**Background**

We supply feeding and clamping stations to a large appliance manufacturer, which reopens our prices every year. Each station uses several double-acting stainless mini air cylinders, some of them carried on moving arms. We need a low-cost cylinder of 25 mm bore and 25 mm stroke. A failed cylinder is swapped whole and never repaired on site.

**Goals**

- Push 245 N and pull at least 180 N at 0.5 MPa, both reckoned before friction.
- Move 12 kg along the rod's axis at 0.5 MPa, on the station's own guide, throttled to 200 mm/s. Lighter loads run at up to 800 mm/s.
- Carry 10 N sideways at the rod tip, fully out.
- Work switches strapped to the outside of the barrel.
- Cost no more than €6.00 to make, at 50,000 a year.

**Constraints**

- Air: 0.15 to 1.0 MPa, filtered to 40 microns, no oil added. Proof pressure 1.5 MPa.
- Surroundings: -20 to 70 °C, wiped down wet.
- Mounting: by an M22 × 1.5 male thread through a 22 mm hole in a bracket 4 to 6 mm thick. The nut is supplied with the cylinder.
- Rod end: M10 × 1.25 male, 22 mm long, with its own lock nut. The tip stands 44 mm in front of the bracket's rear face with the rod in.
- Ports: for R1/8 taper fittings to ISO 7-1, which seal on their thread.
- Length behind the bracket's rear face: 115 mm at most.
- Cylinders stand side by side at 40 mm pitch. At least 3 mm must stay clear between them, whichever way the nuts are turned.
- Mass: 280 g at most, nuts included.

**Design reasoning**

The bore settles the force. A 25 mm piston has 491 mm², so it pushes 245 N at 0.5 MPa and 490 N at 1.0 MPa. A 10 mm rod leaves 412 mm² and a pull of 206 N. A 16 mm rod would leave only 145 N, under the 180 N asked. The 12 kg load weighs 118 N, about half the push and 57% of the pull, which leaves something for friction and acceleration.

At proof pressure each cover is driven off the barrel with 1.5 × 491 = 736 N. Sideways, the rod sees 10 N at a tip that stands 69 mm in front of the shoulder when out.

## Closing the barrel

The tube is stainless 304, 26.9 mm outside and 25 mm inside, a stock cylinder tube with a finished bore. It stands wet wiping and, being austenitic, lets a magnet's field through to the switches. The hoop stress at proof is 1.5 × 25 / (2 × 0.95) = 20 MPa.

I weigh three ways to hold the covers.

- **Screwed covers.** A 1 mm pitch thread is about 0.6 mm deep and leaves some 0.3 mm of a 0.95 mm wall, so the tube would have to be thicker.
- **Tie rods.** M3 rods against the tube, with their nuts, reach about 36 mm across. They fit the pitch, but they are four more long pieces to feed, tighten and wipe around.
- **Rolling the tube into a groove on each cover.** This adds no pieces. It can't be opened again, which the brief allows.

I choose rolling. The bead goes 0.8 mm deep on a 2.5 mm radius, centred 2.7 mm from the tube's end. At proof it bears on the groove's wall with 736 N over about 58 mm², or 13 MPa. The 0.8 mm offset bends the wall to about 9 × 0.8 / (0.95² / 6) = 48 MPa, with 9 N/mm round the tube. An O-ring, 22.5 × 1.5, seals inboard of the bead with 20% squeeze.

The covers are turned from 6061-T6 bar and clear anodised. Together they weigh about 79 g. In stainless they would add some 150 g and break the mass limit.

A rear eye for a swivelling mount is tempting. With an 8 mm pin and 4 mm of metal around it, it adds 16 mm to a body of 101 mm: 117 mm against 115. The rear face stays flat and the nose carries everything.

## Port, bush and seal in one short cover

An R1/8 fitting needs 7.4 mm of full thread. Each cover is 30 mm across and 16 mm long outside the tube, with the port at mid-length, so the 12 mm countersink leaves 2 mm at either end. In the front cover the thread runs from 1.1 mm to 8.75 mm below the crown, where it breaks into a 12.5 mm bore. That is 7.6 mm of thread, and it leaves no room for a floor with a small air hole, so I tap Rp1/8 right through. The longest fitting ends 8.5 mm down, 1.5 mm off the rod. The air then runs along the rod through a ring gap of 45 mm². At 800 mm/s it flows at 412 × 0.8 / 45 = 7 m/s.

The rod bush could sit between port and piston or out in the nose. With the rod out, the piston's wear ring is centred 40 mm behind the shoulder. A bush centred 19 mm behind the shoulder would have a 21 mm span and carry 52 N from the 10 N at the tip. In the nose, centred 3 mm in front of the shoulder, it has a 43 mm span and carries 25 N. It also leaves the air path free. So it goes in the nose, ending 1.1 mm short of the port's thread. It is a bought bronze bush with a PTFE lining, since no oil comes with the air. Pressed in, it closes to 10.03 mm on a 9.97 mm rod. The rod seal, with its own wiper, snaps in ahead of it.

The nose is 14 mm long. A 6 mm bracket leaves 8 mm for the nut, so the nut is 7 mm thick. The common 34 mm hexagon for M22 is at least 37.3 mm over its corners, which leaves 2.7 mm between neighbours. I make the nut 29 mm across flats and 33 mm over the corners. It is cold formed in steel, tapped and nickel plated.

## Rod and piston

The rod is C45, turned on ground 10 h7 bar, finish ground to 9.93 mm and hard chromed to 9.97 mm. The full push puts 490 / 49 = 10 MPa on its 7.9 mm thread relief.

It enters from the nose, piston end first, so that the M10 thread never passes the seal. For that, its end is an 8.97 mm pilot, which clears the seal's 9.6 mm lips, and a 2 mm ramp leads up to the running surface.

The piston is turned from 6061-T6 and sits on the pilot, with a small O-ring in the joint. An M5 screw holds it from behind. At 4 N m it clamps with about 4 / (0.2 × 0.005) = 4,000 N, ten times the full pull. The rod's thinnest ring, 7.4 mm over a 5 mm thread at the O-ring groove, then carries up to 4,000 / 23.4 = 171 MPa, about half of C45's yield.

The switches need a magnet. I put a split ferrite-rubber ring in a deep groove under the PTFE wear ring, so the two share one length of piston. The piston's metal clears the tube by 0.2 mm a side and the wear ring by 0.05 mm.

## What stops 12 kg

At 200 mm/s, 12 kg carries 0.24 J. Adjustable air cushions would take more, but they need a needle screw and extra seals at each end, against a €6 cylinder. I use a moulded TPU ring on each cover, which stands 1 mm proud of its boss. I estimate that it takes 0.3 J. Air that still pushes while the ring gives can add up to 245 N × 1 mm = 0.25 J to the load's own.

A piston at rest on a plain ring might get air only inside its 17.2 mm bore. On the rod side that is 154 mm², or 23 N at 0.15 MPa. Four notches in the ring's face let the air out to the piston's rim as well.

A soft stop also lets the rod go in by up to 1 mm more. The running surface therefore begins 29 mm from the tip, 1 mm outside the wiper with the rod in.

## Putting it together

1. The bush is pressed into the front cover from the spigot end and sized with a mandrel. The rod seal follows from the nose, then an O-ring and a bumper go on each cover.
2. The magnet, wear ring and piston seal go on the piston.
3. The greased rod goes in from the nose. The small O-ring goes on its pilot, then the piston. The screw is tightened with locking compound while a spanner holds the rod's 8 mm flats.
4. The tube slides over the piston. Its ends open to 26 mm, the free size of the piston seal.
5. The rear cover goes in, a jig lines up the ports, and both grooves are rolled.
6. The mounting nut and a bought M10 × 1.25 lock nut, 6 mm thick, are run on.

There are no cables or hoses inside. The valve and throttles stand outside.

## Against the brief

- **Push and pull:** met, 245 N and 206 N before friction.
- **12 kg at 200 mm/s:** the force is met. The stop isn't shown: up to 0.24 + 0.25 = 0.49 J meets an estimated 0.3 J. The air's share when throttled must be worked out before release, and the bumpers' energy is to be tested. If they fall short, they must be thicker or an outside stop must take the load.
- **800 mm/s:** to be tested. By the 0.3 J estimate, only about 0.9 kg may move at that speed, rod and piston included, and less once the air's push is counted. Anything heavier needs an outside stop.
- **10 N sideways:** met, at 25 / (10 × 9.4) = 0.27 MPa on the bush between its chamfers, and less on the wear ring. Such a bush takes over 100 MPa in slow motion. At 800 mm/s it sees 0.27 × 0.8 = 0.22 MPa m/s, against about 1.8 for dry running.
- **Switches:** to be tested.
- **Proof pressure:** the stresses are low, at most about 48 + 9 / 0.95 = 57 MPa in the tube's wall against 304's yield of about 205 MPa. The grip of the rolled joint is to be tested.
- **Temperature, wet wiping, dry air and starting at 0.15 MPa:** to be tested.
- **Bracket, rod end and reach:** met. The tip stands at 44 mm in and 69 mm out, and either end can give by up to 1 mm as the bumper squeezes.
- **Ports:** met, with only 0.2 mm of thread to spare in the front cover, so the countersink's depth needs watching.
- **Length:** met, 101 mm.
- **Pitch:** met, 7 mm clear between nuts.
- **Mass:** met, about 230 g by volume.
- **Cost:** not costed. Pieces, bought parts and assembly must be priced at 50,000 a year and held against €6.00 before release. The rolled joint, the moulded bumpers and the cold-formed nut serve it.

Two things go to the user. Nothing holds the rod when both ports are vented, so a lifted load will sink. Wherever a station lifts, a pilot-operated check valve must be screwed into the port that carries the load, and its trapped air let out, with the load propped, before a cylinder is swapped. And the rod turns freely, so the guide must keep the load square.

design.py (build123d, millimetres) builds the pieces and their assembly, and ends with product, the parts list, where each made piece names the folder of its shop programs. Its other words: bodies: what moves as one, the first standing still; joins: how the copies of a body hold; joints: a tree, each at 0 in the pose drawn; flexible: thin and springy; stops: copies that meet at the end of a range; order: each copy with the way it comes from, and how far; show: about six seconds of the product at work; stands: false if it is held, hung or bolted down; mounted: what a wall, door or bench holds; set: formed after fitting; in_place: wound, tied or threaded where it sits; yearly: how many are made in a year; spec: the ratings, loads, sizes and flows of such a product; drives: what moves each axis; tools: tool points with their payload.

FILE: design.py

from math import pi, radians, tan

from build123d import *


# Every piece lies about its own Z axis; the ports open toward +X.

# Cylinder
BORE = 25
STROKE = 25
BODY_LENGTH = 76 + STROKE  # mounting shoulder to rear face
ROD_REACH = 44 + STROKE  # mounting shoulder to rod tip, rod out
WORK_BAR, TOP_BAR, PROOF_BAR = 5, 10, 15
TOP_SPEED = 800  # mm a second
LEAD = 0.3  # lead-in of bores and seats
DRILL_POINT = 118
THREAD_PLAY = 0.02  # crests are turned this much under size (6h)

# Both covers: z = 0 is the outer end of the round body, the spigot points to +Z
COVER_D = 30
COVER_LENGTH = 16
COVER_EDGE = 0.4
SPIGOT_D = BORE - 0.06
SPIGOT_LENGTH = 13
SPIGOT_LEAD = 0.5
SPIGOT_END = COVER_LENGTH + SPIGOT_LENGTH
COVER_RING_ID, COVER_RING_CORD = 22.5, 1.5
RING_GROOVE_D, RING_GROOVE_WIDTH = 22.6, 2
RING_GROOVE_Z = COVER_LENGTH + 6.5
BOSS_D, BOSS_LENGTH = 17, 2  # carries the bumper
BOSS_NECK_D, BOSS_NECK_WIDTH = 16, 1.1
BUMPER_SEAT = SPIGOT_END - BOSS_LENGTH

# Ports: for R1/8 taper fittings (ISO 7-1), which seal on the thread, since the round cover has no face for a washer.
# The fitting needs 7.4 of full thread. Under the countersink there is 7.6 or more, and the longest fitting stays 1.5 off the rod.
# That leaves no room for a floor with a small airway: drill and tap run out into the cover's bore
PORT_D, PORT_PITCH = 9.728, 0.907
PORT_Z = COVER_LENGTH / 2
PORT_SINK_D = 12
PORT_DRILL = 8.6  # minor diameter of Rp1/8: 8.495 to 8.637
PORT_DEPTH, PORT_THREAD_DEPTH = 15, 13.5  # from the crown
AIRWAY_D = 3  # the clear bore that the top speed needs

# Front cover
NOSE_D, NOSE_PITCH = 22, 1.5
NOSE_LENGTH, NOSE_THREAD_LENGTH = 14, 10
NOSE_CHAMFER = 1
NOSE_RELIEF_D = 19.7  # just under the thread's root
COLLAR_D, COLLAR_LENGTH = NOSE_D - 0.1, 1.5  # centres the nose in a 22 hole
COVER_FLATS, COVER_FLAT_LENGTH = 28, 8
COVER_FLAT_DEPTH = (COVER_D - COVER_FLATS) / 2
MOUTH_D, MOUTH_LENGTH = 12, 1.2
SEAL_GROOVE_D, SEAL_GROOVE_WIDTH = 14, 3
SEAL_GROOVE_Z = MOUTH_LENGTH - NOSE_LENGTH
THROAT_D = 10.5  # between seal and bush
BUSH_SEAT_D = 12.02  # as bored; the anodising brings it to the middle of 12 H7
BUSH_Z = -8  # the bush ends short of the port
GALLERY_D, GALLERY_LEAD = 12.5, 1  # leads the air along the rod

# Rod bush: ISO 3547 wrapped bush 10 x 12 x 10, drawn at its free size.
# Pressed in, it keeps its wall and closes to 10.03, which leaves 0.06 of play on the chromed rod.
BUSH_D, BUSH_WALL, BUSH_LENGTH = 12.05, 0.99, 10
BUSH_BORE = BUSH_D - 2 * BUSH_WALL

# Rear cover
POCKET_D, POCKET_Z = 12, 6  # leads the air to the piston and clears its screw

# Tube: cylinder tube, drawn over a plug to its finished bore (25 H9, Ra 0.2)
TUBE_D = 26.9
TUBE_WALL = (TUBE_D - BORE) / 2
TUBE_LENGTH = BODY_LENGTH - 2 * COVER_LENGTH
TUBE_LEAD, TUBE_LEAD_LENGTH = 0.5, 0.9  # opens to the free size of the piston seal
ROLL_Z, ROLL_DEPTH, ROLL_BLEND = 2.7, 0.8, 0.8  # the rolled groove, from the cover's face
ROLL_SEAT_RADIUS = 2.5  # the half-round groove in the spigot
ROLL_CENTRE = BORE / 2 - ROLL_DEPTH + ROLL_SEAT_RADIUS

# Bumper: TPU of 90 Shore A
BUMPER_D, BUMPER_THICK = 24, 3
BUMPER_FACE_D, BUMPER_STEP = 22, 1
BUMPER_BORE, BUMPER_LIP = BOSS_D + 0.2, 1
NOTCHES, NOTCH_WIDTH, NOTCH_DEPTH = 4, 2, 0.6  # let the air reach the whole piston at rest

# Piston: z = 0 is its rod side
PISTON_Z = BUMPER_SEAT + BUMPER_THICK  # from the mounting shoulder, rod out
PISTON_LENGTH = BODY_LENGTH - 2 * PISTON_Z - STROKE
PISTON_D = BORE - 0.4
PISTON_GROOVE_D, PISTON_GROOVE_Z, PISTON_GROOVE_WIDTH = 18, 2, 2.65
WEAR_D, WEAR_THICK, WEAR_WIDTH = BORE - 0.1, 1, 7.8
WEAR_GAP, WEAR_GAP_ANGLE = 1.5, 30
WEAR_GROOVE_D, WEAR_GROOVE_WIDTH = WEAR_D - 2 * WEAR_THICK, 8
MAGNET_Z = 10  # middle of magnet and wear ring
MAGNET_D, MAGNET_BORE, MAGNET_WIDTH, MAGNET_GAP = 22.5, 14.5, 4, 1
MAGNET_GROOVE_WIDTH = MAGNET_WIDTH + 0.3
SOCKET_D, SOCKET_DEPTH = 9, 4.5  # takes the rod's pilot
SCREW_D, SCREW_PITCH, SCREW_LENGTH = 5, 0.8, 16  # ISO 4762 M5 x 16, 4 N m with locking compound
SCREW_HEAD_D, SCREW_HEAD_HEIGHT, SCREW_KEY = 8.5, 5, 4
SCREW_HOLE_D, SCREW_SINK_D, SCREW_SINK_DEPTH = 5.5, 10, 3.5

# Rod: z = 0 is its tip
ROD_SIZE = 10
ROD_BAR_FIT = "h7"  # centreless-ground bar, so that the running surface always cleans up
CHROME_ROOM = 0.07  # 0.04 for the chrome and 0.03 of play
ROD_D = ROD_SIZE - CHROME_ROOM  # as ground; the chrome brings it to 10 f8
ROD_LENGTH = ROD_REACH + PISTON_Z + SOCKET_DEPTH
ROD_PITCH, ROD_THREAD_LENGTH = 1.25, 22  # M10 x 1.25
ROD_CHAMFER = 1
ROD_NECK_D, ROD_NECK_WIDTH = 7.9, 1.5  # thread relief
ROD_FLATS, ROD_FLAT_COUNT, ROD_FLAT_END, ROD_FLAT_RADIUS = 8, 4, 26.5, 2
ROD_LAND_D = 9.5  # over the corners of the flats
ROD_CONE_Z, ROD_CONE_LENGTH = 28, 1  # from the flats up to the running surface
PILOT_D = SOCKET_D - CHROME_ROOM  # with its groove, it passes clear of the lips of the rod seal
PILOT_Z = ROD_LENGTH - SOCKET_DEPTH
PILOT_RAMP = 2  # 14 degrees: leads seal and bush up onto the running surface
ROD_RING_ID, ROD_RING_CORD = 7, 1
ROD_GROOVE_D, ROD_GROOVE_WIDTH = 7.4, 1.5
ROD_GROOVE_Z = ROD_LENGTH - 3
ROD_TAP_DRILL, ROD_TAP_DEPTH, ROD_DRILL_DEPTH = 4.2, 10, 13

# Bought seals, drawn at their free size
ROD_SEAL_WIDTH, LIP_SQUEEZE, LIP_LENGTH, CUP_WIDTH = 2.8, 0.2, 0.4, 0.8
WIPER_D, WIPER_ROOT_D = 11.4, 11.9
PISTON_SEAL_WIDTH, PISTON_SEAL_WAIST, WAIST_RADIUS, PISTON_SQUEEZE = 2.4, 1.6, 0.5, 0.5

# Nuts: z = 0 is the face toward the rod tip
NUT_FLATS, NUT_CORNERS, NUT_THICK = 29, 33, 7
NUT_FACE_D, NUT_FRONT_ANGLE, NUT_BACK_ANGLE = 26.5, 30, 15
NUT_SINK = 0.3  # countersink beyond the thread
ROD_NUT_FLATS, ROD_NUT_CORNERS, ROD_NUT_THICK = 17, 19, 6  # DIN 936 M10 x 1.25
ROD_NUT_FACE_D, ROD_NUT_ANGLE = 16.5, 30

AXIS_HEIGHT = COVER_D / 2
NUT_GAP, NUT_TURN = 2, 4  # the mounting nut, off the shoulder
ROD_NUT_Z, ROD_NUT_TURN = 15.5, 33
ROD_TURN = 45


def outline(points):
    """A half section through (diameter, z) points, on the XZ plane."""
    with BuildSketch(Plane.XZ) as section:
        Polygon(*[(d / 2, z) for d, z in points], align=None)
    return section.sketch


def band(inner_d, outer_d, z, width):
    """The half section of a plain ring or groove, from z upward."""
    return outline([(inner_d, z), (outer_d, z), (outer_d, z + width), (inner_d, z + width)])


def disc(radius, at_radius, z):
    """A round half section, on the XZ plane."""
    with BuildSketch(Plane.XZ) as section:
        with Locations((at_radius, z)):
            Circle(radius)
    return section.sketch


def point_length(d):
    """How far a twist drill's point runs ahead of its full diameter."""
    return d / 2 / tan(radians(DRILL_POINT / 2))


def cover_profile():
    """The outside of a cover, from the end of its boss to its outer end."""
    return [
        (BOSS_D - 2 * LEAD, SPIGOT_END),
        (BOSS_D, SPIGOT_END - LEAD),
        (BOSS_D, BUMPER_SEAT),
        (SPIGOT_D - SPIGOT_LEAD, BUMPER_SEAT),
        (SPIGOT_D, BUMPER_SEAT - SPIGOT_LEAD),
        (SPIGOT_D, COVER_LENGTH),
        (COVER_D - 2 * COVER_EDGE, COVER_LENGTH),
        (COVER_D, COVER_LENGTH - COVER_EDGE),
        (COVER_D, COVER_EDGE),
        (COVER_D - 2 * COVER_EDGE, 0),
    ]


def cover_body():
    """What both covers share: body, spigot with its three grooves, and port."""
    with BuildPart() as cover:
        revolve(outline([(0, SPIGOT_END), *cover_profile(), (0, 0)]), Axis.Z)
        revolve(disc(ROLL_SEAT_RADIUS, ROLL_CENTRE, COVER_LENGTH + ROLL_Z), Axis.Z, mode=Mode.SUBTRACT)
        revolve(band(RING_GROOVE_D, COVER_D, RING_GROOVE_Z, RING_GROOVE_WIDTH), Axis.Z, mode=Mode.SUBTRACT)
        revolve(band(BOSS_NECK_D, COVER_D, BUMPER_SEAT, BOSS_NECK_WIDTH), Axis.Z, mode=Mode.SUBTRACT)
        with Locations(Plane((COVER_D / 2, 0, PORT_Z), x_dir=(0, 1, 0), z_dir=(1, 0, 0))):
            CounterSinkHole(PORT_D / 2, PORT_SINK_D / 2, PORT_THREAD_DEPTH, counter_sink_angle=90)
            Hole(PORT_DRILL / 2, PORT_DEPTH)
    return cover.part


def nose_profile():
    """The outside of the nose, from its face to the mounting shoulder."""
    thread_end = NOSE_THREAD_LENGTH - NOSE_LENGTH
    return [
        (NOSE_D - 2 * NOSE_CHAMFER, -NOSE_LENGTH),
        (NOSE_D, NOSE_CHAMFER - NOSE_LENGTH),
        (NOSE_D, thread_end),
        (NOSE_RELIEF_D, thread_end),
        (NOSE_RELIEF_D, -COLLAR_LENGTH),
        (COLLAR_D, -COLLAR_LENGTH),
        (COLLAR_D, 0),
    ]


def gallery_profile():
    """The front cover's bore, from the spigot's end to the bush's shoulder."""
    return [
        (GALLERY_D + 2 * LEAD, SPIGOT_END),
        (GALLERY_D, SPIGOT_END - LEAD),
        (GALLERY_D, BUSH_Z + BUSH_LENGTH + GALLERY_LEAD),
        (BUSH_SEAT_D, BUSH_Z + BUSH_LENGTH),
        (BUSH_SEAT_D, BUSH_Z),
        (THROAT_D, BUSH_Z),
    ]


def mouth_profile():
    """The mouth of the nose, from its face to the seal's groove."""
    return [(MOUTH_D + LEAD, -NOSE_LENGTH), (MOUTH_D, LEAD - NOSE_LENGTH), (MOUTH_D, SEAL_GROOVE_Z)]


def make_front_cover():
    with BuildPart() as cover:
        add(cover_body())
        revolve(outline([(0, -NOSE_LENGTH), *nose_profile(), (0, 0)]), Axis.Z)
        bore = [(0, SPIGOT_END), *gallery_profile(), (THROAT_D, SEAL_GROOVE_Z), *mouth_profile()[::-1], (0, -NOSE_LENGTH)]
        revolve(outline(bore), Axis.Z, mode=Mode.SUBTRACT)
        revolve(band(0, SEAL_GROOVE_D, SEAL_GROOVE_Z, SEAL_GROOVE_WIDTH), Axis.Z, mode=Mode.SUBTRACT)
        # Two spanner flats, square to the port, that run out at 45 degrees
        floor, beyond = COVER_FLATS / 2, 2 * COVER_FLAT_DEPTH
        with BuildSketch(Plane.YZ):
            Polygon((floor, 0), (floor + beyond, 0), (floor + beyond, COVER_FLAT_LENGTH + beyond), (floor, COVER_FLAT_LENGTH), align=None)
            mirror(about=Plane.YZ)
        extrude(amount=COVER_D / 2, both=True, mode=Mode.SUBTRACT)
    return cover.part


def make_rear_cover():
    with BuildPart() as cover:
        add(cover_body())
        pocket = [
            (0, SPIGOT_END),
            (POCKET_D + 2 * LEAD, SPIGOT_END),
            (POCKET_D, SPIGOT_END - LEAD),
            (POCKET_D, POCKET_Z),
            (0, POCKET_Z - point_length(POCKET_D)),
        ]
        revolve(outline(pocket), Axis.Z, mode=Mode.SUBTRACT)
    return cover.part


def tube_blank():
    """The tube before its ends are rolled."""
    with BuildPart() as tube:
        wall = [
            (TUBE_D, 0),
            (TUBE_D, TUBE_LENGTH),
            (BORE + 2 * TUBE_LEAD, TUBE_LENGTH),
            (BORE, TUBE_LENGTH - TUBE_LEAD_LENGTH),
            (BORE, TUBE_LEAD_LENGTH),
            (BORE + 2 * TUBE_LEAD, 0),
        ]
        revolve(outline(wall), Axis.Z)
    return tube.part


def make_tube():
    with BuildPart() as tube:
        add(tube_blank())
        # Each end is rolled down into the groove of its cover
        for z in (ROLL_Z, TUBE_LENGTH - ROLL_Z):
            bead = disc(ROLL_SEAT_RADIUS, ROLL_CENTRE, z) & band(0, TUBE_D - TUBE_WALL, 0, TUBE_LENGTH)
            revolve(bead, Axis.Z)
            revolve(disc(ROLL_SEAT_RADIUS - TUBE_WALL, ROLL_CENTRE, z), Axis.Z, mode=Mode.SUBTRACT)
        rims = tube.edges().filter_by(GeomType.CIRCLE).filter_by(lambda e: abs(e.radius - TUBE_D / 2) < 1e-6)
        fillet(rims.sort_by(Axis.Z)[1:-1], ROLL_BLEND)
    return tube.part


def rod_profile():
    """The outside of the rod, from its tip to the piston's end."""
    neck_end = ROD_THREAD_LENGTH + ROD_NECK_WIDTH
    return [
        (ROD_SIZE - 2 * ROD_CHAMFER, 0),
        (ROD_SIZE, ROD_CHAMFER),
        (ROD_SIZE, ROD_THREAD_LENGTH - (ROD_SIZE - ROD_NECK_D) / 2),
        (ROD_NECK_D, ROD_THREAD_LENGTH),
        (ROD_NECK_D, neck_end),
        (ROD_LAND_D, neck_end + (ROD_LAND_D - ROD_NECK_D) / 2),
        (ROD_LAND_D, ROD_CONE_Z),
        (ROD_D, ROD_CONE_Z + ROD_CONE_LENGTH),
        (ROD_D, PILOT_Z - PILOT_RAMP),
        (PILOT_D, PILOT_Z),
        (PILOT_D, ROD_LENGTH - LEAD),
        (PILOT_D - 2 * LEAD, ROD_LENGTH),
    ]


def make_rod():
    with BuildPart() as rod:
        revolve(outline([(0, 0), *rod_profile(), (0, ROD_LENGTH)]), Axis.Z)
        revolve(band(ROD_GROOVE_D, ROD_SIZE + 1, ROD_GROOVE_Z, ROD_GROOVE_WIDTH), Axis.Z, mode=Mode.SUBTRACT)
        # Four spanner flats that run out in a radius
        start = ROD_THREAD_LENGTH + ROD_NECK_WIDTH
        for k in range(ROD_FLAT_COUNT):
            with BuildSketch(Plane.XZ.rotated((0, 0, k * 360 / ROD_FLAT_COUNT))):
                with Locations((ROD_FLATS / 2 + ROD_FLAT_RADIUS, (start + ROD_FLAT_END) / 2)):
                    SlotCenterToCenter(ROD_FLAT_END - start, 2 * ROD_FLAT_RADIUS, rotation=90)
            extrude(amount=ROD_SIZE / 2, both=True, mode=Mode.SUBTRACT)
        # Tapped for the piston screw
        hole = [
            (0, ROD_LENGTH),
            (SCREW_D + 2 * LEAD, ROD_LENGTH),
            (SCREW_D, ROD_LENGTH - LEAD),
            (SCREW_D, ROD_LENGTH - ROD_TAP_DEPTH),
            (ROD_TAP_DRILL, ROD_LENGTH - ROD_TAP_DEPTH),
            (ROD_TAP_DRILL, ROD_LENGTH - ROD_DRILL_DEPTH),
            (0, ROD_LENGTH - ROD_DRILL_DEPTH - point_length(ROD_TAP_DRILL)),
        ]
        revolve(outline(hole), Axis.Z, mode=Mode.SUBTRACT)
    return rod.part


def socket_profile():
    """The piston's socket for the rod, with a lead-in for the O-ring."""
    return [(SOCKET_D + 2 * LEAD, 0), (SOCKET_D, 2 * LEAD), (SOCKET_D, SOCKET_DEPTH), (SCREW_HOLE_D, SOCKET_DEPTH)]


def make_piston():
    with BuildPart() as piston:
        Cylinder(PISTON_D / 2, PISTON_LENGTH, align=(Align.CENTER, Align.CENTER, Align.MIN))
        chamfer(piston.edges().filter_by(GeomType.CIRCLE), LEAD)
        grooves = [
            (PISTON_GROOVE_D, PISTON_GROOVE_Z, PISTON_GROOVE_WIDTH),
            (WEAR_GROOVE_D, MAGNET_Z - WEAR_GROOVE_WIDTH / 2, WEAR_GROOVE_WIDTH),
            (MAGNET_BORE, MAGNET_Z - MAGNET_GROOVE_WIDTH / 2, MAGNET_GROOVE_WIDTH),
        ]
        for root_d, z, width in grooves:
            revolve(band(root_d, BORE, z, width), Axis.Z, mode=Mode.SUBTRACT)
        revolve(outline([(0, 0), *socket_profile(), (0, SOCKET_DEPTH)]), Axis.Z, mode=Mode.SUBTRACT)
        with Locations((0, 0, PISTON_LENGTH)):
            CounterBoreHole(SCREW_HOLE_D / 2, SCREW_SINK_D / 2, SCREW_SINK_DEPTH)
        chamfer(piston.faces().sort_by(Axis.Z)[-1].inner_wires()[0].edges(), LEAD)
    return piston.part


def make_wear_ring():
    with BuildPart() as ring:
        revolve(band(WEAR_GROOVE_D, WEAR_D, -WEAR_WIDTH / 2, WEAR_WIDTH), Axis.Z)
        with BuildSketch(Plane.YZ):
            Rectangle(WEAR_GAP, 2 * WEAR_WIDTH, rotation=WEAR_GAP_ANGLE)
        extrude(amount=WEAR_D, mode=Mode.SUBTRACT)
    return ring.part


def make_bumper():
    with BuildPart() as bumper:
        section = [
            (BOSS_NECK_D, 0),
            (BUMPER_D, 0),
            (BUMPER_D, BUMPER_THICK - BUMPER_STEP),
            (BUMPER_FACE_D, BUMPER_THICK - BUMPER_STEP),
            (BUMPER_FACE_D, BUMPER_THICK),
            (BUMPER_BORE, BUMPER_THICK),
            (BUMPER_BORE, BUMPER_LIP),
            (BOSS_NECK_D, BUMPER_LIP),
        ]
        revolve(outline(section), Axis.Z)
        with BuildSketch(Plane.XY.offset(BUMPER_THICK)):
            with PolarLocations(BUMPER_FACE_D / 2, NOTCHES, start_angle=180 / NOTCHES):
                Rectangle(BUMPER_FACE_D / 2, NOTCH_WIDTH)
        extrude(amount=-NOTCH_DEPTH, mode=Mode.SUBTRACT)
    return bumper.part


def nut_profile(corners, thick, face_d, front_angle, back_angle):
    """The outside of a nut over its corners, from the front face to the back one."""
    rise = (corners - face_d) / 2
    return [
        (face_d, 0),
        (corners, rise * tan(radians(front_angle))),
        (corners, thick - rise * tan(radians(back_angle))),
        (face_d, thick),
    ]


def hex_nut(thread_d, flats, corners, thick, face_d, front_angle, back_angle):
    with BuildPart() as nut:
        hole = [(thread_d + 2 * NUT_SINK, thick), (thread_d, thick - NUT_SINK), (thread_d, NUT_SINK), (thread_d + 2 * NUT_SINK, 0)]
        revolve(outline([*nut_profile(corners, thick, face_d, front_angle, back_angle), *hole]), Axis.Z)
        with BuildSketch():
            RegularPolygon(flats / 2, 6, major_radius=False)
        extrude(amount=thick, mode=Mode.INTERSECT)
    return nut.part


def make_mounting_nut():
    return hex_nut(NOSE_D, NUT_FLATS, NUT_CORNERS, NUT_THICK, NUT_FACE_D, NUT_FRONT_ANGLE, NUT_BACK_ANGLE)


def make_rod_nut():
    return hex_nut(ROD_SIZE, ROD_NUT_FLATS, ROD_NUT_CORNERS, ROD_NUT_THICK, ROD_NUT_FACE_D, ROD_NUT_ANGLE, ROD_NUT_ANGLE)


def make_rod_bush():
    with BuildPart() as bush:
        revolve(band(BUSH_BORE, BUSH_D, 0, BUSH_LENGTH), Axis.Z)
        chamfer(bush.edges().filter_by(GeomType.CIRCLE), LEAD)
    return bush.part


def make_rod_seal():
    """Wiper in front, U-cup toward the pressure; z = 0 bears on the groove's front wall."""
    lip_d, rim_d = ROD_SIZE - 2 * LIP_SQUEEZE, SEAL_GROOVE_D + 2 * LIP_SQUEEZE
    middle_d = (ROD_SIZE + SEAL_GROOVE_D) / 2
    with BuildPart() as seal:
        section = [
            (lip_d, -MOUTH_LENGTH),
            (WIPER_D, -MOUTH_LENGTH),
            (WIPER_ROOT_D, 0),
            (SEAL_GROOVE_D, 0),
            (rim_d, ROD_SEAL_WIDTH - LIP_LENGTH),
            (SEAL_GROOVE_D - LIP_SQUEEZE, ROD_SEAL_WIDTH),
            (middle_d + CUP_WIDTH, ROD_SEAL_WIDTH),
            (middle_d + CUP_WIDTH / 2, ROD_SEAL_WIDTH / 2),
            (middle_d - CUP_WIDTH / 2, ROD_SEAL_WIDTH / 2),
            (middle_d - CUP_WIDTH, ROD_SEAL_WIDTH),
            (ROD_SIZE + LIP_SQUEEZE, ROD_SEAL_WIDTH),
            (lip_d, ROD_SEAL_WIDTH - LIP_LENGTH),
            (ROD_SIZE + 2 * LIP_SQUEEZE, 0),
        ]
        revolve(outline(section), Axis.Z)
    return seal.part


def make_piston_seal():
    """Two round beads with a waist between them that holds grease."""
    depth = (BORE - PISTON_GROOVE_D) / 2 + PISTON_SQUEEZE
    with BuildPart() as seal:
        with BuildSketch(Plane.XZ):
            with Locations(((PISTON_GROOVE_D + depth) / 2, 0)):
                SlotOverall(depth, PISTON_SEAL_WIDTH)
                with GridLocations(0, PISTON_SEAL_WAIST + 2 * WAIST_RADIUS, 1, 2):
                    Circle(WAIST_RADIUS, mode=Mode.SUBTRACT)
        revolve(axis=Axis.Z)
    return seal.part


def make_magnet():
    """Pliable bonded ferrite, split once so that it opens over the root of its groove."""
    with BuildPart() as magnet:
        revolve(band(MAGNET_BORE, MAGNET_D, -MAGNET_WIDTH / 2, MAGNET_WIDTH), Axis.Z)
        Box(MAGNET_D, MAGNET_GAP, 2 * MAGNET_WIDTH, align=(Align.MAX, Align.CENTER, Align.CENTER), mode=Mode.SUBTRACT)
    return magnet.part


def o_ring(bore, cord):
    with BuildPart() as ring:
        Torus((bore + cord) / 2, cord / 2)
    return ring.part


def make_cover_o_ring():
    return o_ring(COVER_RING_ID, COVER_RING_CORD)


def make_rod_o_ring():
    return o_ring(ROD_RING_ID, ROD_RING_CORD)


def make_piston_screw():
    with BuildPart() as screw:
        Cylinder(SCREW_HEAD_D / 2, SCREW_HEAD_HEIGHT, align=(Align.CENTER, Align.CENTER, Align.MIN))
        Cylinder(SCREW_D / 2, SCREW_LENGTH, align=(Align.CENTER, Align.CENTER, Align.MAX))
        ends = screw.edges().filter_by(GeomType.CIRCLE).sort_by(Axis.Z)
        chamfer([ends[0], ends[-1]], SCREW_PITCH / 2)
        with BuildSketch(Plane.XY.offset(SCREW_HEAD_HEIGHT)):
            RegularPolygon(SCREW_KEY / 2, 6, major_radius=False)
        extrude(amount=-SCREW_HEAD_HEIGHT / 2, mode=Mode.SUBTRACT)
    return screw.part


if __name__ == "__main__":
    front = Location(Plane((0, 0, AXIS_HEIGHT), x_dir=(0, -1, 0), z_dir=(1, 0, 0)))
    rear = front * Pos(0, 0, BODY_LENGTH) * Rot(180, 0, 0)
    rod = front * Pos(0, 0, -ROD_REACH) * Rot(0, 0, ROD_TURN)
    piston = front * Pos(0, 0, PISTON_Z)
    bumper, cover_o_ring = make_bumper(), make_cover_o_ring()
    assembly = Compound(children=[
        front * make_front_cover(),  # Front cover-1
        rear * make_rear_cover(),  # Rear cover-1
        front * Pos(0, 0, COVER_LENGTH) * make_tube(),  # Tube-1
        front * Pos(0, 0, -NUT_GAP - NUT_THICK) * Rot(0, 0, NUT_TURN) * make_mounting_nut(),  # Mounting nut-1
        front * Pos(0, 0, BUSH_Z) * make_rod_bush(),  # Rod bush-1
        front * Pos(0, 0, SEAL_GROOVE_Z) * make_rod_seal(),  # Rod seal-1
        *[cover * Pos(0, 0, BUMPER_SEAT) * bumper for cover in (front, rear)],  # Bumper
        *[cover * Pos(0, 0, RING_GROOVE_Z + RING_GROOVE_WIDTH / 2) * cover_o_ring for cover in (front, rear)],  # Cover O-ring
        rod * make_rod(),  # Rod-1
        rod * Pos(0, 0, ROD_NUT_Z) * Rot(0, 0, ROD_NUT_TURN - ROD_TURN) * make_rod_nut(),  # Rod nut-1
        rod * Pos(0, 0, ROD_GROOVE_Z + ROD_GROOVE_WIDTH / 2) * make_rod_o_ring(),  # Rod O-ring-1
        piston * make_piston(),  # Piston-1
        piston * Pos(0, 0, PISTON_GROOVE_Z + PISTON_GROOVE_WIDTH / 2) * make_piston_seal(),  # Piston seal-1
        piston * Pos(0, 0, MAGNET_Z) * make_magnet(),  # Magnet-1
        piston * Pos(0, 0, MAGNET_Z) * make_wear_ring(),  # Wear ring-1
        piston * Pos(0, 0, PISTON_LENGTH - SCREW_SINK_DEPTH) * make_piston_screw(),  # Piston screw-1
    ])

FORWARD, BACKWARD = [-1, 0, 0], [1, 0, 0]
PUSH, TOP_PUSH = (int(pi * BORE**2 / 4 * bar / 10) for bar in (WORK_BAR, TOP_BAR))  # newtons
PORT_MOUTH = 2 - COVER_D / 2


def thread(male, d, pitch, z0, z1):
    return {"male": male, "d": d, "pitch": pitch, "from": [0, 0, z0], "to": [0, 0, z1]}


port_thread = {"male": False, "d": PORT_D, "pitch": PORT_PITCH, "from": [COVER_D / 2, 0, PORT_Z], "to": [COVER_D / 2 - PORT_THREAD_DEPTH, 0, PORT_Z]}

product = {
    "name": "Stainless mini air cylinder, 25 bore x 25 stroke",
    "yearly": 50000,
    "pieces": {
        "Front cover": {"folder": "front_cover", "material": "aluminium 6061-T6", "finish": "aluminium",
                        "threads": [thread(True, NOSE_D, NOSE_PITCH, -NOSE_LENGTH, NOSE_THREAD_LENGTH - NOSE_LENGTH), port_thread]},
        "Rear cover": {"folder": "rear_cover", "material": "aluminium 6061-T6", "finish": "aluminium", "threads": [port_thread]},
        "Tube": {"folder": "tube", "material": "stainless steel 304", "finish": "stainless steel", "set": True},
        "Mounting nut": {"folder": "mounting_nut", "material": "cold-heading steel C10C", "finish": "nickel",
                         "threads": [thread(False, NOSE_D, NOSE_PITCH, 0, NUT_THICK)]},
        "Rod": {"folder": "rod", "material": "steel C45", "finish": "chrome",
                "threads": [thread(True, ROD_SIZE, ROD_PITCH, 0, ROD_THREAD_LENGTH), thread(False, SCREW_D, SCREW_PITCH, ROD_LENGTH, ROD_LENGTH - ROD_TAP_DEPTH)]},
        "Piston": {"folder": "piston", "material": "aluminium 6061-T6", "finish": "aluminium"},
        "Wear ring": {"folder": "wear_ring", "material": "PTFE", "finish": "white plastic", "flexible": True},
        "Bumper": {"folder": "bumper", "material": "TPU", "finish": "black rubber"},
        "Rod nut": {"bought": "DIN 936 thin nut M10x1.25, nickel plated", "material": "steel", "finish": "nickel",
                    "threads": [thread(False, ROD_SIZE, ROD_PITCH, 0, ROD_NUT_THICK)]},
        "Rod bush": {"bought": "wrapped plain bush 10x12x10, bronze lined with PTFE", "material": "bronze", "finish": "bronze", "grams": 2.8},
        "Rod seal": {"bought": "pneumatic rod lip seal with wiper 10x14x4, NBR", "material": "rubber NBR", "finish": "black rubber", "grams": 0.3},
        "Piston seal": {"bought": "double-acting pneumatic piston seal 25x18x2.4, NBR", "material": "rubber NBR", "finish": "black rubber", "grams": 0.6},
        "Magnet": {"bought": "split magnet ring for a 25 piston, rubber-bonded ferrite", "material": "rubber NBR", "finish": "#3b2f2a rubber", "grams": 3.4},
        "Cover O-ring": {"bought": f"ORING {COVER_RING_ID}x{COVER_RING_CORD}", "material": "rubber NBR"},
        "Rod O-ring": {"bought": f"ORING {ROD_RING_ID}x{ROD_RING_CORD}", "material": "rubber NBR"},
        "Piston screw": {"bought": f"ISO4762 M{SCREW_D}x{SCREW_LENGTH}"},
    },
    # Both nuts are run on loose, as sold. In use they are turned along their threads, to clamp the user's bracket and to lock
    # the user's clevis; these aren't drawn, and each nut stays with the body that carries it
    "bodies": {
        "barrel": ["Front cover-1", "Rear cover-1", "Tube-1", "Mounting nut-1", "Rod bush-1", "Rod seal-1",
                   "Bumper-1", "Bumper-2", "Cover O-ring-1", "Cover O-ring-2"],
        "piston rings": ["Piston seal-1", "Wear ring-1"],
        "rod": ["Rod-1", "Rod nut-1", "Rod O-ring-1", "Piston-1", "Magnet-1", "Piston screw-1"],
    },
    "joins": [
        ["Tube-1", "Front cover-1", "crimp"],
        ["Tube-1", "Rear cover-1", "crimp"],
        ["Rod bush-1", "Front cover-1", "press"],
        ["Rod seal-1", "Front cover-1", "snap"],
        ["Bumper-1", "Front cover-1", "snap"],
        ["Bumper-2", "Rear cover-1", "snap"],
        ["Piston screw-1", "Rod-1", "glue"],  # locking compound in the thread
    ],
    # Nothing drives or stops the rod's spin. Seal and wear ring may turn with the piston or stay; here they only slide
    "joints": [
        {"name": "stroke", "type": "slide", "on": "barrel", "moves": "piston rings", "at": [PISTON_Z, 0, AXIS_HEIGHT], "axis": FORWARD, "range": [-STROKE, 0]},
        {"name": "rod spin", "type": "hinge", "on": "piston rings", "moves": "rod", "at": [PISTON_Z + MAGNET_Z, 0, AXIS_HEIGHT], "axis": FORWARD},
    ],
    "stops": [
        {"joint": "stroke", "at": 0, "between": ["Piston-1", "Bumper-1"]},
        {"joint": "stroke", "at": -STROKE, "between": ["Piston-1", "Bumper-2"]},
    ],
    # Supply: filtered air, 1.5 to 10 bar, from a 5/2 valve outside. There are no cables, boards or brake.
    # The air acts on piston and seal together. The ratings are the push at 5 and 10 bar; the pull is 206 and 412 N
    "drives": [{"joint": "stroke", "by": ["Tube-1", "Piston seal-1"], "rated": PUSH, "peak": TOP_PUSH, "speed": TOP_SPEED, "brake": False}],
    "tools": [{"on": "Rod-1", "at": [-ROD_REACH, 0, AXIS_HEIGHT], "payload_kg": 12}],
    "order": [
        {"group": "front end", "steps": [
            {"put": ["Front cover-1"]},
            {"put": ["Rod bush-1"], "from": BACKWARD, "travel": 45},  # a burnishing mandrel follows and sizes it to 10.03 at least
            {"put": ["Rod seal-1"], "from": FORWARD, "travel": 10},
            {"put": ["Cover O-ring-1"], "from": BACKWARD, "travel": 12},
            {"put": ["Bumper-1"], "from": BACKWARD, "travel": 8},
        ]},
        {"group": "rear end", "steps": [
            {"put": ["Rear cover-1"]},
            {"put": ["Cover O-ring-2"], "from": FORWARD, "travel": 12},
            {"put": ["Bumper-2"], "from": FORWARD, "travel": 8},
        ]},
        {"group": "piston", "steps": [
            {"put": ["Piston-1"]},
            {"put": ["Magnet-1"], "in_place": "opened"},  # spread at its split and slipped in from the side
            {"put": ["Wear ring-1"], "from": BACKWARD, "travel": 16},
            {"put": ["Piston seal-1"], "from": FORWARD, "travel": 10},
        ]},
        {"put": ["@front end"]},
        {"put": ["Rod-1"], "from": FORWARD, "travel": 55},  # greased, pilot first: thread and flats never pass seal or bush
        {"put": ["Rod O-ring-1"], "from": BACKWARD, "travel": 8},
        {"put": ["@piston"], "from": BACKWARD, "travel": 12},
        {"put": ["Piston screw-1"], "from": BACKWARD, "travel": 25},  # a spanner holds the rod's flats
        {"put": ["Tube-1"], "from": BACKWARD, "travel": 45},
        {"put": ["@rear end"], "from": BACKWARD, "travel": 22},  # a jig lines up the ports; then both ends of the tube are rolled
        {"put": ["Mounting nut-1"], "from": FORWARD, "travel": 75},
        {"put": ["Rod nut-1"], "from": FORWARD, "travel": 28},
    ],
    "show": [
        {"move": {"stroke": -STROKE}, "seconds": 1},
        {"move": {"stroke": 0}, "seconds": 0.8},
        {"move": {"rod spin": 180}, "seconds": 1},
        {"move": {"stroke": -STROKE}, "seconds": 0.6},
        {"move": {"stroke": 0}, "seconds": 0.5},
        {"move": {"stroke": -STROKE}, "seconds": 0.6},
        {"move": {"stroke": 0}, "seconds": 0.5},
        {"move": {"rod spin": 0}, "seconds": 1},
    ],
    "stands": False,
    "mounted": ["Front cover-1"],
    "spec": {
        "size": [BODY_LENGTH + ROD_REACH, NUT_CORNERS, COVER_D],
        "grams": 225,
        "mates": [["Front cover-1", "M22x1.5"], ["Front cover-1", "Rp1/8"], ["Rear cover-1", "Rp1/8"], ["Rod-1", "M10x1.25"]],
        "work": [{"drive": "stroke", "by": "fluid", "out": "stroke", "travel": STROKE, "newtons": round(0.7 * PUSH), "rated": PUSH}],
        "loads": [
            {"in": "Tube-1", "bar": PROOF_BAR},
            {"on": "Rod-1", "newtons": TOP_PUSH, "way": FORWARD, "at": [-ROD_REACH, 0, AXIS_HEIGHT]},
            {"on": "Rod-1", "newtons": 10, "way": [0, 0, -1], "at": [-ROD_REACH, 0, AXIS_HEIGHT]},
        ],
        # Each port feeds its own side of the piston
        "flows": [
            {"of": "air", "bar": TOP_BAR, "open": {"stroke": -STROKE / 2}, "bore": AIRWAY_D,
             "in": [PORT_Z, PORT_MOUTH, AXIS_HEIGHT], "out": [PISTON_Z + STROKE / 4, -BOSS_D / 2, AXIS_HEIGHT]},
            {"of": "air", "bar": TOP_BAR, "open": {"stroke": -STROKE / 2}, "bore": AIRWAY_D,
             "in": [BODY_LENGTH - PORT_Z, PORT_MOUTH, AXIS_HEIGHT], "out": [BODY_LENGTH - PISTON_Z - STROKE / 4, 0, AXIS_HEIGHT]},
        ],
    },
}
